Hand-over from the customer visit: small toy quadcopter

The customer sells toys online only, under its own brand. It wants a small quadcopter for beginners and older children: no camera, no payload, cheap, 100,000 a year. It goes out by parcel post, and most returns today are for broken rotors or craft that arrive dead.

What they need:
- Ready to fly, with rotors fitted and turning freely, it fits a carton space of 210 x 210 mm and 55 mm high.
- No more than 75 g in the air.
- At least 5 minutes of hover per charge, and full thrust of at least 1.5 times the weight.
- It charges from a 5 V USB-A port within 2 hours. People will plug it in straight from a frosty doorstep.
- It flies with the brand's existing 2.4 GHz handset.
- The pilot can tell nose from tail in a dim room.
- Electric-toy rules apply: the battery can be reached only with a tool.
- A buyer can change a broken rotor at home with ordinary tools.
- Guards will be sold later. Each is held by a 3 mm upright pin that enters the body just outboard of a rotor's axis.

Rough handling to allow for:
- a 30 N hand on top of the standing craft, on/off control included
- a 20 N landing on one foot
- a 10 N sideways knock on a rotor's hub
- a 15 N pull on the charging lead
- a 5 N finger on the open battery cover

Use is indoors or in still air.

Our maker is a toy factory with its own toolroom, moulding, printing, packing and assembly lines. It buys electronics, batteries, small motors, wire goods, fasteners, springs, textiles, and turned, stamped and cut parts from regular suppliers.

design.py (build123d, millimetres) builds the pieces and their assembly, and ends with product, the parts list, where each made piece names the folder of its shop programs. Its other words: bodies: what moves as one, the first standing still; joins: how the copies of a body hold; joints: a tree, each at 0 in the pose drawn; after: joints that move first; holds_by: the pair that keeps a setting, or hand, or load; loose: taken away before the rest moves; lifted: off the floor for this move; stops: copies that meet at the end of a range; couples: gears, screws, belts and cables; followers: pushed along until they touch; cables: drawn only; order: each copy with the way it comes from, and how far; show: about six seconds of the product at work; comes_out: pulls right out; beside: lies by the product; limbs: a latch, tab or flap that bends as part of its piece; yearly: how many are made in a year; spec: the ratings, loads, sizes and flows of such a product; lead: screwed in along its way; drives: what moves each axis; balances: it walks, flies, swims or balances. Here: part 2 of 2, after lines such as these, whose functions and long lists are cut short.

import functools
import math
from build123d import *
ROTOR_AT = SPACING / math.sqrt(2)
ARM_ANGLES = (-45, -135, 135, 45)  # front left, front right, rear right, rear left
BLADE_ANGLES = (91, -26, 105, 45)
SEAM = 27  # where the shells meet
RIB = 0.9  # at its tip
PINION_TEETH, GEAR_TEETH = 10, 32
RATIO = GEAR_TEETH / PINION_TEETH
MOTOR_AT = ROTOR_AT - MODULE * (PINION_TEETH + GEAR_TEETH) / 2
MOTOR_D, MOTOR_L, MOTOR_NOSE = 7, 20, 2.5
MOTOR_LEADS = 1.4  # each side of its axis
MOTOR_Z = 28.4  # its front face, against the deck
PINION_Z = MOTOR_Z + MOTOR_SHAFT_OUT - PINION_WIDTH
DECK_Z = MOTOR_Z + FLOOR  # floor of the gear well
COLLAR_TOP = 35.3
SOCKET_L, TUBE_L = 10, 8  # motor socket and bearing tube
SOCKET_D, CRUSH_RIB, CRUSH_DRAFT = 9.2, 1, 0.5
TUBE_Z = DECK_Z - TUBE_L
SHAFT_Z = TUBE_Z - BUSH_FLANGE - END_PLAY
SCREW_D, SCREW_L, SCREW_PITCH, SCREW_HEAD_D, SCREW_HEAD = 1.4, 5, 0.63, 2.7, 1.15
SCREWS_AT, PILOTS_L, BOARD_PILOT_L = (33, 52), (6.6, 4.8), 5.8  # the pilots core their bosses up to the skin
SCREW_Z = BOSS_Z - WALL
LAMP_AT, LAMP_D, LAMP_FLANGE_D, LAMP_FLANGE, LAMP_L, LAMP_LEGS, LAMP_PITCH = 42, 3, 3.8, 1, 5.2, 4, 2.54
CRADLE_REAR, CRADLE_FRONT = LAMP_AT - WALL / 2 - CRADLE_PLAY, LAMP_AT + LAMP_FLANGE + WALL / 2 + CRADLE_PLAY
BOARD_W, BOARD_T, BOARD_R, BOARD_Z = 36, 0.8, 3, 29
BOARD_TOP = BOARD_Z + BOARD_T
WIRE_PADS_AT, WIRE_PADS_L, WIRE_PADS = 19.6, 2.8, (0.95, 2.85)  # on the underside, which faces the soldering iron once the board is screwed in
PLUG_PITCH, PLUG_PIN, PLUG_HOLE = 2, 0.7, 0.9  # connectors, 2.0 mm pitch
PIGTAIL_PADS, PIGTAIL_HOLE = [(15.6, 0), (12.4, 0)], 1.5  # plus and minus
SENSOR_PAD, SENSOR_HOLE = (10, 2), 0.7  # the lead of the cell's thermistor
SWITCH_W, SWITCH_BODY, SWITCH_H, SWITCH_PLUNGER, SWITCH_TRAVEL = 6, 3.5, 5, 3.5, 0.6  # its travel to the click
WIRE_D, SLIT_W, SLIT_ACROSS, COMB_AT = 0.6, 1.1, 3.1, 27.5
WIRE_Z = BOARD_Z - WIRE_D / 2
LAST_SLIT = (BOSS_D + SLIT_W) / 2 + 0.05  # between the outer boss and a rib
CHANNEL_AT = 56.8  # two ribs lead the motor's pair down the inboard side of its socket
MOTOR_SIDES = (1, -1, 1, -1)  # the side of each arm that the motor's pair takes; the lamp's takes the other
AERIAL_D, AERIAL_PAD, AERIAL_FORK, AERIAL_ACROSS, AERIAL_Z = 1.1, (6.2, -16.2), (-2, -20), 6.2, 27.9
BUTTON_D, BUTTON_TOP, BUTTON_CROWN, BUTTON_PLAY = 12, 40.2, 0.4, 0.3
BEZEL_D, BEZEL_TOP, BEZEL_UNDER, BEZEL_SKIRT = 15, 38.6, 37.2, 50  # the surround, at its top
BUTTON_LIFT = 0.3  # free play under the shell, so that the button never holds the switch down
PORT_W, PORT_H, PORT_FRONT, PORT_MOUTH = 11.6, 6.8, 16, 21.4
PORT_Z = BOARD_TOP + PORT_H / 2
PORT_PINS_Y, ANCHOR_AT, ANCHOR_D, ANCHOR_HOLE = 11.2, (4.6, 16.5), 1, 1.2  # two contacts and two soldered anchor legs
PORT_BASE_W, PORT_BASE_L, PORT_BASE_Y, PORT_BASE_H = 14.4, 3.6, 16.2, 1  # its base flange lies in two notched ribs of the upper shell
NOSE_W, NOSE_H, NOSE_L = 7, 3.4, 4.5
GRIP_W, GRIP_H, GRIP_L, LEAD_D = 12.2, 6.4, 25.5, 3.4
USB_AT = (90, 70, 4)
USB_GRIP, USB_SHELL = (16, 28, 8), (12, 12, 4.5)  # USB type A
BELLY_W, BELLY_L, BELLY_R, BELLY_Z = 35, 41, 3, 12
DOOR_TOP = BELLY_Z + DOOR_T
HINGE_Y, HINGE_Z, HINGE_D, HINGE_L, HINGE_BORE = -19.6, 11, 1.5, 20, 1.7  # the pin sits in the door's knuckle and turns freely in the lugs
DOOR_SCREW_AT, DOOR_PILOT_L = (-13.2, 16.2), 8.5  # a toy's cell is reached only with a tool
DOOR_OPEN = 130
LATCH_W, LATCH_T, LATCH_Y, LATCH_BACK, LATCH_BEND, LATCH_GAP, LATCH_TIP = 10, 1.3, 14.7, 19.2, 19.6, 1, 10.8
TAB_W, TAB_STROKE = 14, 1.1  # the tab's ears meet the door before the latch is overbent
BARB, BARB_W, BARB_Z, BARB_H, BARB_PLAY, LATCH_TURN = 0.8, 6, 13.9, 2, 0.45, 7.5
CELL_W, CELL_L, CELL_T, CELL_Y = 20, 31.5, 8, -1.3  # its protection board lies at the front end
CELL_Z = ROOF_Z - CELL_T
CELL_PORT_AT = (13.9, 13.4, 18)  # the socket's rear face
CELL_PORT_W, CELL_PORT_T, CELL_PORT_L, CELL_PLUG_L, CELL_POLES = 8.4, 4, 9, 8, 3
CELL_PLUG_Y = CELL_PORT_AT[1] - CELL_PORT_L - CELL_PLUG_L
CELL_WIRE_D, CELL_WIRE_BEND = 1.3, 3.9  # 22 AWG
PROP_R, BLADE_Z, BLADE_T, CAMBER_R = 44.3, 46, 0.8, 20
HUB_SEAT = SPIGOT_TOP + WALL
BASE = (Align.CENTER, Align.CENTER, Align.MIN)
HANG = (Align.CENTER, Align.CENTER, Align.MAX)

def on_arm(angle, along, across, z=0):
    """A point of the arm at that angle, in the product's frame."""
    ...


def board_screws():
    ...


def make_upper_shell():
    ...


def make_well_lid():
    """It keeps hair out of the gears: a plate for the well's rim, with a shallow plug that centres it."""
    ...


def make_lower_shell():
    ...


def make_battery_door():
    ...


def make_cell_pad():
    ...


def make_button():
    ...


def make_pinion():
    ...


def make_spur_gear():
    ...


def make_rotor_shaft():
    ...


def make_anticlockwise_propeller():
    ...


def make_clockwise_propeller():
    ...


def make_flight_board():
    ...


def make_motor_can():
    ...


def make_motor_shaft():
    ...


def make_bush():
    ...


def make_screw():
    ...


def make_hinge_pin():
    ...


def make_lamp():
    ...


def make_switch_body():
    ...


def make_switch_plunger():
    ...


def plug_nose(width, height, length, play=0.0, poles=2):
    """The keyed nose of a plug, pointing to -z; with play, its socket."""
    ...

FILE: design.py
def make_charging_socket():
    with BuildPart() as socket:
        with Locations((0, (PORT_FRONT + PORT_MOUTH) / 2, 0)):
            Box(PORT_W, PORT_MOUTH - PORT_FRONT, PORT_H, align=BASE)
        fillet(socket.edges().filter_by(Axis.Y), 0.6)
        with Locations((0, (PORT_PINS_Y - 1 + PORT_FRONT) / 2, 0)):  # tail
            Box(NOSE_W, PORT_FRONT - PORT_PINS_Y + 1, 2.4, align=BASE)
        with Locations((0, PORT_BASE_Y, 0)):
            Box(PORT_BASE_W, PORT_BASE_L, PORT_BASE_H, align=BASE)
        with Locations(ANCHOR_AT, (-ANCHOR_AT[0], ANCHOR_AT[1])):
            Cylinder(ANCHOR_D / 2, BOARD_T + 1, align=HANG)
        with Locations((0, PORT_PINS_Y, 0)):
            with GridLocations(PLUG_PITCH, 1, 2, 1):
                Cylinder(PLUG_PIN / 2, BOARD_T + 1, align=HANG)
        with Locations(Plane((0, PORT_MOUTH, PORT_H / 2), x_dir=(-1, 0, 0), z_dir=(0, 1, 0))):
            add(plug_nose(NOSE_W, NOSE_H, NOSE_L, 0.04), mode=Mode.SUBTRACT)
    return socket.part


def make_charging_plug():
    with BuildPart() as plug:
        Box(GRIP_W, GRIP_L, GRIP_H, align=(Align.CENTER, Align.MIN, Align.CENTER))
        fillet(plug.edges().filter_by(Axis.Z).group_by(Axis.Y)[-1], 2.8)
        fillet(plug.edges().filter_by(Axis.Y), 2)
        with Locations(Plane((0, 0, 0), x_dir=(-1, 0, 0), z_dir=(0, 1, 0))):
            add(plug_nose(NOSE_W, NOSE_H, NOSE_L))
    return plug.part


def make_usb_plug():
    with BuildPart() as plug:
        Box(*USB_GRIP, align=(Align.CENTER, Align.MIN, Align.CENTER))
        fillet(plug.edges(), 1.8)
        Box(*USB_SHELL, align=(Align.CENTER, Align.MAX, Align.CENTER))
        with Locations((0, -USB_SHELL[1], 1)):
            Box(USB_SHELL[0] - 0.6, 18, 1.9, mode=Mode.SUBTRACT)
    return plug.part


def make_cell():
    with BuildPart() as cell:
        Box(CELL_W, CELL_L, CELL_T, align=BASE)
        fillet(cell.edges(), 1.2)
    return cell.part


def inline_housing(length):
    """The body of the cell's plug or socket, with grooves for finger and thumb."""
    with BuildPart() as housing:
        Box(CELL_PORT_W, CELL_PORT_T, length, align=BASE)
        with Locations(*[(0, side * CELL_PORT_T / 2, length / 2 + step) for side in (1, -1) for step in (-2, 0, 2)]):
            Box(CELL_PORT_W, 0.4, 1, mode=Mode.SUBTRACT)
    return housing.part


def make_cell_socket():
    with BuildPart() as socket:
        add(inline_housing(CELL_PORT_L))
        with Locations((0, 0, CELL_PORT_L)):
            add(plug_nose(CELL_PORT_W - 1.2, CELL_PORT_T - 1.4, NOSE_L, 0.02, CELL_POLES), mode=Mode.SUBTRACT)
    return socket.part


def make_cell_plug():
    with BuildPart() as plug:
        add(inline_housing(CELL_PLUG_L))
        add(plug_nose(CELL_PORT_W - 1.2, CELL_PORT_T - 1.4, NOSE_L, poles=CELL_POLES))
    return plug.part


def pinion_angle(arm, blade):
    """Turns a pinion so that its teeth fall into the gaps of its gear."""
    return arm - (blade - arm - 180 - 180 / GEAR_TEETH) * RATIO


if __name__ == "__main__":
    rotors = [Location(on_arm(arm, ROTOR_AT, 0), (0, 0, blade)) for arm, blade in zip(ARM_ANGLES, BLADE_ANGLES)]
    motors = [Location(on_arm(arm, MOTOR_AT, 0, MOTOR_Z), (0, 0, pinion_angle(arm, blade))) for arm, blade in zip(ARM_ANGLES, BLADE_ANGLES)]
    lamps = [Rot(0, 0, arm) * Location((LAMP_AT, 0, SEAM), (0, 90, 0)) for arm in ARM_ANGLES]
    cell_port = Location(Plane(CELL_PORT_AT, x_dir=(0, 0, 1), z_dir=(0, -1, 0)))
    flip = Rot(180, 0, 0)
    clockwise, anticlockwise = make_clockwise_propeller(), make_anticlockwise_propeller()
    gear, pinion, shaft, bush = make_spur_gear(), make_pinion(), make_rotor_shaft(), make_bush()
    can, motor_shaft, lamp, screw = make_motor_can(), make_motor_shaft(), make_lamp(), make_screw()
    lid = make_well_lid()
    assembly = Compound(children=[
        Location() * make_upper_shell(),  # Upper shell-1
        Location() * make_lower_shell(),  # Lower shell-1
        Location() * make_battery_door(),  # Battery door-1
        Location((-HINGE_L / 2, HINGE_Y, HINGE_Z), (0, 90, 0)) * make_hinge_pin(),  # Hinge pin-1
        Location((0, 0, DOOR_TOP)) * make_cell_pad(),  # Cell pad-1
        Location() * make_button(),  # Button-1
        rotors[0] * clockwise,  # Black clockwise propeller-1
        rotors[1] * anticlockwise,  # Black anticlockwise propeller-1
        rotors[2] * clockwise,  # Red clockwise propeller-1
        rotors[3] * anticlockwise,  # Red anticlockwise propeller-1
        *[place * gear for place in rotors],  # Spur gear
        *[place * Pos(0, 0, SHAFT_Z) * shaft for place in rotors],  # Rotor shaft
        *[Location((0, 0, COLLAR_TOP), (0, 0, arm)) * lid for arm in ARM_ANGLES],  # Well lid
        *[place * Pos(0, 0, DECK_Z) * bush for place in rotors],  # Bush
        *[place * Pos(0, 0, TUBE_Z) * flip * bush for place in rotors],  # Bush
        *[place * can for place in motors],  # Motor can
        *[place * motor_shaft for place in motors],  # Motor shaft
        *[place * Pos(0, 0, PINION_Z - MOTOR_Z) * pinion for place in motors],  # Pinion
        *[place * lamp for place in lamps[:2]],  # Blue lamp
        *[place * lamp for place in lamps[2:]],  # Red lamp
        Location((0, 0, BOARD_Z)) * make_flight_board(),  # Flight board-1
        Location((0, 0, BOARD_TOP)) * make_switch_body(),  # Switch body-1
        Location((0, 0, BOARD_TOP)) * make_switch_plunger(),  # Switch plunger-1
        Location((0, 0, BOARD_TOP)) * make_charging_socket(),  # Charging socket-1
        cell_port * make_cell_socket(),  # Cell socket-1
        cell_port * Pos(0, 0, CELL_PORT_L) * make_cell_plug(),  # Cell plug-1
        Location((0, CELL_Y, CELL_Z)) * make_cell(),  # Cell-1
        Location((0, PORT_MOUTH, PORT_Z)) * make_charging_plug(),  # Charging plug-1
        Location(USB_AT) * make_usb_plug(),  # USB plug-1
        *[place * Pos(0, 0, HUB_SEAT) * screw for place in rotors],  # Screw
        *[Location((x, y, BOARD_Z)) * flip * screw for x, y in board_screws()],  # Screw
        *[Location(on_arm(arm, x, 0, SCREW_Z)) * flip * screw for arm in ARM_ANGLES for x in SCREWS_AT],  # Screw
        Location((*DOOR_SCREW_AT, BELLY_Z)) * flip * screw,  # Screw-17
    ])


ALONG, UP, DOWN, AFT, FORE = (1, 0, 0), (0, 0, 1), (0, 0, -1), (0, 1, 0), (0, -1, 0)


def cable(d, finish, way):
    return {"d": d, "finish": finish, "through": [["frame", place, heading] for place, heading in way]}


def wire(arm, side, finish, way):
    """A thin wire on one side of an arm, through (along, across, z) points with their directions."""
    return cable(WIRE_D, finish, [(on_arm(arm, x, side * y, z), on_arm(arm, dx, side * dy, dz)) for (x, y, z), (dx, dy, dz) in way])


def to_comb(outer):
    """From a pad of the board through the first comb; outer is 1 for the outer wire of a pair and -1 for the inner."""
    pad, slot = WIRE_PADS[outer > 0], SLIT_ACROSS + outer * WIRE_D / 2
    return [((x, y, WIRE_Z), ALONG) for x, y in ((WIRE_PADS_AT, pad), (WIRE_PADS_AT + WIRE_PADS_L / 2, pad), (COMB_AT - RIB, slot), (SCREWS_AT[0], slot))]


def motor_way(outer):
    """On through the combs, down the channel of the socket, along the can and up into its rear cap."""
    y, mouth, end = outer * WIRE_D / 2, MOTOR_Z - SOCKET_L, MOTOR_Z - MOTOR_L
    socket, can = MOTOR_AT - (SOCKET_D + WIRE_D) / 2, MOTOR_AT - (MOTOR_D + WIRE_D) / 2 - 0.15
    return [*to_comb(outer), ((CRADLE_FRONT + RIB, SLIT_ACROSS + y, WIRE_Z), ALONG), ((SCREWS_AT[1], LAST_SLIT + y, WIRE_Z), ALONG),
            ((CHANNEL_AT - 0.5, y, WIRE_Z - 1), (1, 0, -1)), ((socket - 0.15, y, WIRE_Z - 3.4), DOWN), ((socket, y, mouth), DOWN),
            ((can, y, end + 1), DOWN), ((can, y, end - 0.8), DOWN), (((can + MOTOR_AT) / 2, (y + outer * MOTOR_LEADS) / 2, end - 2.85), (MOTOR_AT - can, outer * MOTOR_LEADS - y, 0)),
            ((MOTOR_AT, outer * MOTOR_LEADS, end - 0.8), UP), ((MOTOR_AT, outer * MOTOR_LEADS, end + 0.4), UP)]


def lamp_way(outer):
    """On past the inner boss to a leg of the lamp."""
    return [*to_comb(outer), ((LAMP_AT - LAMP_LEGS + 1, outer * LAMP_PITCH / 2, SEAM), ALONG)]


def aerial_way():
    """A quarter wave of 31 mm, from its pad through the fork in the nose to the comb of an arm."""
    arm, (x, y) = ARM_ANGLES[1], AERIAL_FORK
    return [((*AERIAL_PAD, BOARD_Z - AERIAL_D / 2), (-1, -1, 0)), ((x + RIB, y, AERIAL_Z), (-1, 0, 0)), ((x - 4, y, AERIAL_Z), (-1, 0, 0)),
            (on_arm(arm, COMB_AT - RIB, AERIAL_ACROSS, AERIAL_Z), on_arm(arm, 1, 0)), (on_arm(arm, SCREWS_AT[0] + 1.5, AERIAL_ACROSS - 1, AERIAL_Z), on_arm(arm, 1, -0.2))]


def cell_lead(pole):
    """From the cell's protection board into its plug; pole is -1, 0 or 1, from the lowest up."""
    x, z, corner = CELL_PORT_AT[0], CELL_PORT_AT[2] + pole * PLUG_PITCH, CELL_Y - CELL_L / 2 + 1.5
    return [((CELL_W / 2, corner, z), ALONG), ((x, corner + x - CELL_W / 2, z), AFT), ((x, CELL_PLUG_Y, z), AFT)]


def pigtail(pole, pad, top, aside, bend, bow=0):
    """From a hole of the board rearward at height top, and in a loop down through the roof into the socket; drawn straight, it hangs clear of the bay."""
    x, rear, z = CELL_PORT_AT[0], CELL_PORT_AT[1], CELL_PORT_AT[2] + pole * PLUG_PITCH
    radius = (top - z) / 2
    return [((*pad, BOARD_TOP), DOWN), ((pad[0] - bow, pad[1] + bend, top), AFT), ((x + aside, rear, top), AFT),
            ((x + aside / 2, rear + radius, z + radius), (-aside / 2, 0, -radius)), ((x, rear, z), FORE)]


LOOP_TOP = CELL_PORT_AT[2] + 2 * CELL_WIRE_BEND
PIGTAIL = [  # 25 to 31 mm long: let out, its socket hangs clear below the bay
    (CELL_WIRE_D, "red silicone", -1, pigtail(-1, PIGTAIL_PADS[0], LOOP_TOP, CELL_WIRE_D / 2, CELL_WIRE_BEND + 0.1)),
    (CELL_WIRE_D, "black silicone", 0, pigtail(0, PIGTAIL_PADS[1], LOOP_TOP, -CELL_WIRE_D / 2, CELL_WIRE_BEND + 0.1)),
    (WIRE_D, "white silicone", 1, pigtail(1, SENSOR_PAD, LOOP_TOP - 1.4, 0, CELL_WIRE_BEND, 2.5)),
]


def each(name, count=4):
    return [f"{name}-{n + 1}" for n in range(count)]


PROPELLERS = ["Black clockwise propeller-1", "Black anticlockwise propeller-1", "Red clockwise propeller-1", "Red anticlockwise propeller-1"]
ROTORS = ["front left", "front right", "rear right", "rear left"]
SPINS = [-1, 1, -1, 1]  # seen from above, 1 is anticlockwise
LAMPS = [*each("Blue lamp", 2), *each("Red lamp", 2)]
SCREWS, BUSHES = each("Screw", 17), each("Bush", 8)
MOTOR = "coreless motor 7 x 20, shaft 1, 3.7 V, 51800 rpm, 0.7 ohm"  # 44800 rpm free at 3.2 V
SWITCH = "tactile switch 6 x 6 x 5, surface mount, rubber plunger, 3.5 N, travel 0.6"
MOTOR_RATED, MOTOR_STALL, MOTOR_RPM, EFFICIENCY = 0.0005, 0.0029, 37000, 0.9  # N m, N m and rpm at the rated torque, all at the 3.2 V of a cell under load
MOTOR_OHMS, CELL_VOLTS = 0.7, 3.7
UNSCREWED = 360 * (SCREW_L + 0.5) / SCREW_PITCH
CELL_AMPS = 19  # 50 C, for ten seconds


def spin(degrees):
    return {f"{name} rotor": way * degrees for name, way in zip(ROTORS, SPINS)}


product = {
    "name": "Geared toy quadcopter",
    "yearly": 100000,
    "pieces": {
        "Upper shell": {"folder": "upper_shell", "material": "ABS", "finish": "white plastic"},
        "Well lid": {"folder": "well_lid", "material": "ABS", "finish": "white plastic"},
        "Lower shell": {"folder": "lower_shell", "material": "ABS", "finish": "white plastic"},
        "Battery door": {"folder": "battery_door", "material": "ABS", "finish": "white plastic"},
        "Cell pad": {"folder": "cell_pad", "material": "foam", "finish": "black foam"},
        "Button": {"folder": "button", "material": "PC", "finish": "#ffece6 plastic"},
        "Black clockwise propeller": {"folder": "clockwise_propeller", "material": "PP", "finish": "#26282c plastic"},
        "Black anticlockwise propeller": {"folder": "anticlockwise_propeller", "material": "PP", "finish": "#26282c plastic"},
        "Red clockwise propeller": {"folder": "clockwise_propeller", "material": "PP", "finish": "#c4162f plastic"},
        "Red anticlockwise propeller": {"folder": "anticlockwise_propeller", "material": "PP", "finish": "#c4162f plastic"},
        "Spur gear": {"folder": "spur_gear", "material": "acetal (POM)", "finish": "white plastic"},
        "Pinion": {"folder": "pinion", "material": "PA6", "finish": "white plastic"},
        "Rotor shaft": {"folder": "rotor_shaft", "material": "stainless steel 420", "finish": "steel"},
        "Flight board": {"folder": "flight_board", "material": "FR4", "finish": "red"},
        "Bush": {"bought": "flanged sintered bush 1.5 x 2.5 x 2.4, flange 3.2 x 0.4, with silicone oil", "material": "sintered bronze", "finish": "bronze", "grams": 0.06},
        "Motor can": {"bought": MOTOR, "material": "steel, nickel plated", "finish": "nickel", "grams": 3.31},
        "Motor shaft": {"bought": MOTOR, "material": "stainless steel", "finish": "steel", "grams": 0.18},
        "Blue lamp": {"bought": "LED 3", "finish": "blue plastic"},
        "Red lamp": {"bought": "LED 3", "finish": "red plastic"},
        "Switch body": {"bought": SWITCH, "material": "pa6", "finish": "black plastic", "grams": 0.25},
        "Switch plunger": {"bought": SWITCH, "material": "pom", "finish": "grey plastic", "grams": 0.034},
        "Charging socket": {"bought": "shrouded board socket, 2 poles, 2.0 mm pitch, keyed, right angle, flanged, with two anchor legs, 2 A", "material": "nylon, plated brass", "finish": "white plastic", "grams": 0.55},
        "Cell socket": {"bought": "inline battery socket, 3 poles, 2.0 mm pitch, keyed, solid 1 mm pins, 12 A, 20 A for 10 s", "material": "nylon, plated brass", "finish": "white plastic", "grams": 0.4},
        "Cell plug": {"bought": "inline battery plug, 3 poles, 2.0 mm pitch, keyed, solid 1 mm pins, 12 A, 20 A for 10 s", "material": "nylon, plated brass", "finish": "white plastic", "grams": 0.45},
        "Cell": {"bought": "lithium polymer pouch cell 802030, 3.7 V, 380 mAh, 25 C, 50 C for 10 s, with protection board and 10k thermistor, three leads", "material": "foil pouch, lithium polymer", "finish": "silver foil", "grams": 9.5},
        "Charging plug": {"bought": "charging lead's moulded plug, 2 poles, 2.0 mm pitch, keyed, 2 A", "material": "pvc, plated brass", "finish": "black plastic", "grams": 2.5},
        "USB plug": {"bought": "charging lead's moulded USB-A plug, 5 V", "material": "pvc, steel", "finish": "black plastic", "grams": 5.5},
        "Hinge pin": {"bought": "knurled hinge pin 1.5 x 20, straight knurl 1.58 x 6 at its middle", "material": "mild steel", "finish": "zinc steel", "grams": 0.27},
        "Screw": {"bought": "TAPPING 1.4x5"},
    },
    "bodies": {
        "frame": ["Upper shell-1", "Lower shell-1"],
        **{f"{name} rotor": [PROPELLERS[k], f"Spur gear-{k + 1}", f"Rotor shaft-{k + 1}", SCREWS[k]] for k, name in enumerate(ROTORS)},
        **{f"{name} motor": [f"Motor shaft-{k + 1}", f"Pinion-{k + 1}"] for k, name in enumerate(ROTORS)},
        "button": ["Button-1"],
        "switch": ["Switch plunger-1"],
        "door": ["Battery door-1", "Cell pad-1", "Hinge pin-1"],
        "door screw": [SCREWS[16]],
        "lead": ["Charging plug-1"],
    },
    "joins": [
        *[[bush, "Upper shell-1", "press"] for bush in BUSHES],
        *[[can, "Upper shell-1", "press"] for can in each("Motor can")],
        *[[pinion, shaft, "press"] for pinion, shaft in zip(each("Pinion"), each("Motor shaft"))],
        *[[gear, shaft, "press"] for gear, shaft in zip(each("Spur gear"), each("Rotor shaft"))],
        *[[lid, "Upper shell-1", "glue"] for lid in each("Well lid")],
        *[[part, "Flight board-1", "solder"] for part in ("Switch body-1", "Charging socket-1")],
        ["Cell plug-1", "Cell socket-1", "press"],  # its sprung contacts hold it, and fingers pull it out
        ["Hinge pin-1", "Battery door-1", "press"],
        ["Cell pad-1", "Battery door-1", "glue"],  # self-adhesive
    ],
    "joints": [
        *[{"name": f"{name} rotor", "type": "hinge", "on": "frame", "moves": f"{name} rotor", "at": on_arm(arm, ROTOR_AT, 0, DECK_Z), "axis": UP} for name, arm in zip(ROTORS, ARM_ANGLES)],
        *[{"name": f"{name} motor", "type": "hinge", "on": "frame", "moves": f"{name} motor", "at": on_arm(arm, MOTOR_AT, 0, MOTOR_Z), "axis": UP} for name, arm in zip(ROTORS, ARM_ANGLES)],
        {"name": "button", "type": "slide", "on": "frame", "moves": "button", "at": (0, 0, BUTTON_TOP), "axis": DOWN, "range": [-BUTTON_LIFT, SWITCH_TRAVEL], "holds_by": "hand"},  # it rests on the switch
        {"name": "switch", "type": "slide", "on": "frame", "moves": "switch", "at": (0, 0, BOARD_TOP + SWITCH_H), "axis": DOWN, "range": [0, SWITCH_TRAVEL]},
        {"name": "door", "type": "hinge", "on": "frame", "moves": "door", "at": (0, HINGE_Y, HINGE_Z), "axis": (-1, 0, 0), "range": [0, DOOR_OPEN],
         "after": {"door screw": UNSCREWED, "latch": LATCH_TURN}, "lifted": True, "holds_by": ["Battery door-1", "Lower shell-1"]},
        {"name": "door screw", "type": "screw", "on": "frame", "moves": "door screw", "at": (*DOOR_SCREW_AT, BELLY_Z), "axis": DOWN, "pitch": SCREW_PITCH,
         "range": [0, UNSCREWED], "comes_out": True, "lifted": True},
        {"name": "lead", "type": "slide", "on": "frame", "moves": "lead", "at": (0, PORT_MOUTH, PORT_Z), "axis": (0, 1, 0), "range": [0, 10], "loose": True},  # its sprung contacts hold it
    ],
    "limbs": [{"name": "latch", "of": "Battery door-1", "box": [(-TAB_W / 2 - 0.5, LATCH_Y + LATCH_T + LATCH_GAP, LATCH_TIP - 0.5), (TAB_W / 2 + 0.5, BELLY_L / 2, LATCH_BEND)],
               "at": (0, LATCH_Y + 1.5 * LATCH_T + LATCH_GAP, LATCH_BEND), "axis": (-1, 0, 0), "range": [0, LATCH_TURN]}],
    "stops": [
        {"joint": "button", "at": -BUTTON_LIFT, "between": ["Button-1", "Upper shell-1"]},
        {"joint": "button", "at": SWITCH_TRAVEL, "between": ["Button-1", "Switch plunger-1"]},
        {"joint": "switch", "at": SWITCH_TRAVEL, "between": ["Switch plunger-1", "Switch body-1"]},
        {"joint": "door", "at": 0, "between": ["Battery door-1", "Lower shell-1"]},
        {"joint": "door", "at": DOOR_OPEN, "between": ["Battery door-1", "Lower shell-1"]},
    ],
    "followers": [{"joint": "switch", "between": ["Switch plunger-1", "Button-1"], "toward": -1}],  # the switch's own dome lifts both
    "couples": [{"follows": f"{name} motor", "drive": f"{name} rotor", "ratio": -RATIO, "between": [f"Pinion-{k + 1}", f"Spur gear-{k + 1}"]} for k, name in enumerate(ROTORS)],
    "drives": [{"joint": f"{name} rotor", "by": [f"Motor can-{k + 1}", f"Motor shaft-{k + 1}"], "rated": MOTOR_RATED * RATIO * EFFICIENCY,
                "peak": MOTOR_STALL * RATIO * EFFICIENCY, "speed": MOTOR_RPM * 6 / RATIO, "brake": False} for k, name in enumerate(ROTORS)],
    "balances": True,
    "beside": ["USB plug-1"],
    # VBAT: the cell, 3.7 V, 9.5 A and 19 A for 10 s, through 22 AWG leads, its plug (12 A, 20 A for 10 s) and the pigtail to J1.
    # The motors take 4 x 1.4 A at full throttle and 4.6 A each stalled at 3.2 V; with all four stalled the cell sags and gives 16 A, for which the board's copper is laid.
    # Motors 1 to 4: MOSFETs Q1 to Q4 with diodes D1 to D4, from pads M1 to M4, by a pair of wires through each arm and leg.
    # Shunts R20 to R23 give the controller each motor's current through R24 to R27; over 2.5 A in one for 0.2 s is a blocked rotor, and it stops all four.
    # Button SW1 toggles latch U6, which switches regulator U4 with no firmware. Off, the controller has no supply,
    # the pull-downs hold Q1 to Q5 shut, and the cell gives 2 microamperes.
    # +3V0: regulator U4, 200 mA at most, for controller U1, gyro and accelerometer U2 and radio U3, whose wire aerial is on pad TP5.
    # Charge: 5 V from the USB lead, through socket J2 and fuse F1 to charger U5, which gives VBAT 0.37 A up to 4.2 V.
    # The third lead brings the cell's thermistor to U5, which charges only from 3 to 45 C, and for 6 hours at most.
    # While U5 charges it lights D5 under the button, and the controller keeps the motors off.
    # Arm lamps: MOSFET Q5 and a resistor each, from pads D6 to D9, by a second pair in each arm.
    "cables": [
        *[wire(arm, side, f"{colour} pvc", motor_way(outer)) for arm, side, way in zip(ARM_ANGLES, MOTOR_SIDES, SPINS)
          for outer, colour in zip((-1, 1), ("red", "blue") if way > 0 else ("white", "black"))],
        *[wire(arm, -side, f"{colour} pvc", lamp_way(outer)) for arm, side in zip(ARM_ANGLES, MOTOR_SIDES) for outer, colour in ((1, "yellow"), (-1, "green"))],
        *[cable(d, finish, way) for d, finish, pole, loop in PIGTAIL for way in (loop, cell_lead(pole))],
        cable(AERIAL_D, "grey pvc", aerial_way()),
        {"d": LEAD_D, "finish": "black rubber", "through": [
            ["lead", (0, PORT_MOUTH + GRIP_L, PORT_Z), (0, 1, 0)], ["frame", (-1, 75, PORT_Z + 1), (-0.1, 1, 0)], ["frame", (-4, 108, PORT_Z + 1), (0, 1, 0)],
            ["frame", (10, 145, PORT_Z + 1), (0.65, 0.75, 0)], ["frame", (28, 164, PORT_Z + 1), (0.75, 0.65, -0.05)], ["frame", (USB_AT[0] - 8, 152, 16), (0.45, -0.8, -0.3)],
            ["frame", (USB_AT[0], USB_AT[1] + USB_GRIP[1], USB_AT[2]), (0, -1, 0)]]},
    ],
    "order": [
        {"put": ["Upper shell-1"]},
        {"put": BUSHES[:4], "from": UP, "travel": 12},
        {"put": BUSHES[4:], "from": DOWN, "travel": 12},
        *[step for k, name in enumerate(ROTORS) for step in (
            {"group": f"{name} drive", "steps": [{"put": [f"Motor can-{k + 1}", f"Motor shaft-{k + 1}"]}, {"put": [f"Pinion-{k + 1}"], "from": UP, "travel": 8}]},
            {"put": [f"@{name} drive"], "from": DOWN, "travel": 20})],
        {"put": each("Spur gear"), "from": UP, "travel": 15},  # laid into mesh in the open well, with no force
        {"put": each("Rotor shaft"), "from": DOWN, "travel": 25},  # pressed home against an anvil on the gear's hub
        {"put": each("Well lid"), "from": UP, "travel": 15},  # glued to the rim
        {"put": ["Button-1"], "from": DOWN, "travel": 25},
        {"group": "board", "steps": [  # it comes with its pigtail and aerial soldered on
            {"put": ["Flight board-1"]},
            {"put": ["Switch body-1", "Switch plunger-1"], "from": UP, "travel": 8},
            {"put": ["Charging socket-1"], "from": UP, "travel": 8}]},
        {"put": ["@board"], "from": DOWN, "travel": 30},
        {"put": SCREWS[4:8], "from": DOWN, "travel": 15},
        {"put": LAMPS, "from": DOWN, "travel": 15},  # then all wires are pushed into their combs, and soldered to the pads that face the open side
        {"put": ["Lower shell-1"], "from": DOWN, "travel": 30},  # the pigtail passes through its roof
        {"put": SCREWS[8:16], "from": DOWN, "travel": 20},
        {"group": "pack", "steps": [{"put": ["Cell socket-1"]}, {"put": ["Cell plug-1"], "from": FORE, "travel": 6}]},  # mated outside the bay
        {"put": ["@pack", "Cell-1"], "from": DOWN, "travel": 11},
        {"group": "door", "steps": [{"put": ["Battery door-1"]}, {"put": ["Cell pad-1"], "from": UP, "travel": 15}]},
        {"put": ["@door"], "from": DOWN, "travel": 20},
        {"put": SCREWS[16:], "from": DOWN, "travel": 10},  # with the latch, it holds the door in place for the pin
        {"put": ["Hinge pin-1"], "from": (1, 0, 0), "travel": 30},
        {"put": PROPELLERS, "from": UP, "travel": 20},
        {"put": SCREWS[:4], "from": UP, "travel": 15},
        {"put": ["Charging plug-1"], "from": (0, 1, 0), "travel": 15},
        {"put": ["USB plug-1"], "from": UP, "travel": 15},
    ],
    "show": [
        {"move": {"lead": 10}, "seconds": 0.8},
        {"move": {"button": SWITCH_TRAVEL}, "seconds": 0.3},
        {"move": {"button": 0}, "light": True, "seconds": 0.3},
        {"move": spin(360), "seconds": 1.4},
        {"move": spin(2880), "seconds": 3.5, "steady": True},
    ],
    "spec": {
        "grams": 73, "volts": CELL_VOLTS, "watts": 21,  # estimated: 65 g in flight, and 8 g of the charging lead's plugs
        "loads": [
            {"on": PROPELLERS[0], "newtons": 0.3, "way": UP, "at": on_arm(ARM_ANGLES[0], ROTOR_AT, 0, BLADE_Z)},  # full thrust
            {"on": PROPELLERS[0], "newtons": 10, "way": (0, 1, 0), "at": on_arm(ARM_ANGLES[0], ROTOR_AT, 0, BLADE_Z)},  # a knock on a hub
            {"on": "Upper shell-1", "newtons": 30, "way": DOWN, "at": (0, -BEZEL_D / 2, BEZEL_TOP)},  # a hand on the standing craft
            {"on": "Button-1", "newtons": 30, "way": DOWN, "at": (0, 0, BUTTON_TOP)},  # the same hand on the button
            {"on": "Charging socket-1", "newtons": 15, "way": AFT, "at": (0, PORT_MOUTH, PORT_Z)},  # the lead is pulled out
            {"on": "Lower shell-1", "newtons": 20, "way": UP, "at": on_arm(ARM_ANGLES[0], MOTOR_AT, 0)},  # a hard landing on one foot
            {"joint": "door", "newtons": 5},  # a finger on the open door
        ],
    },
}
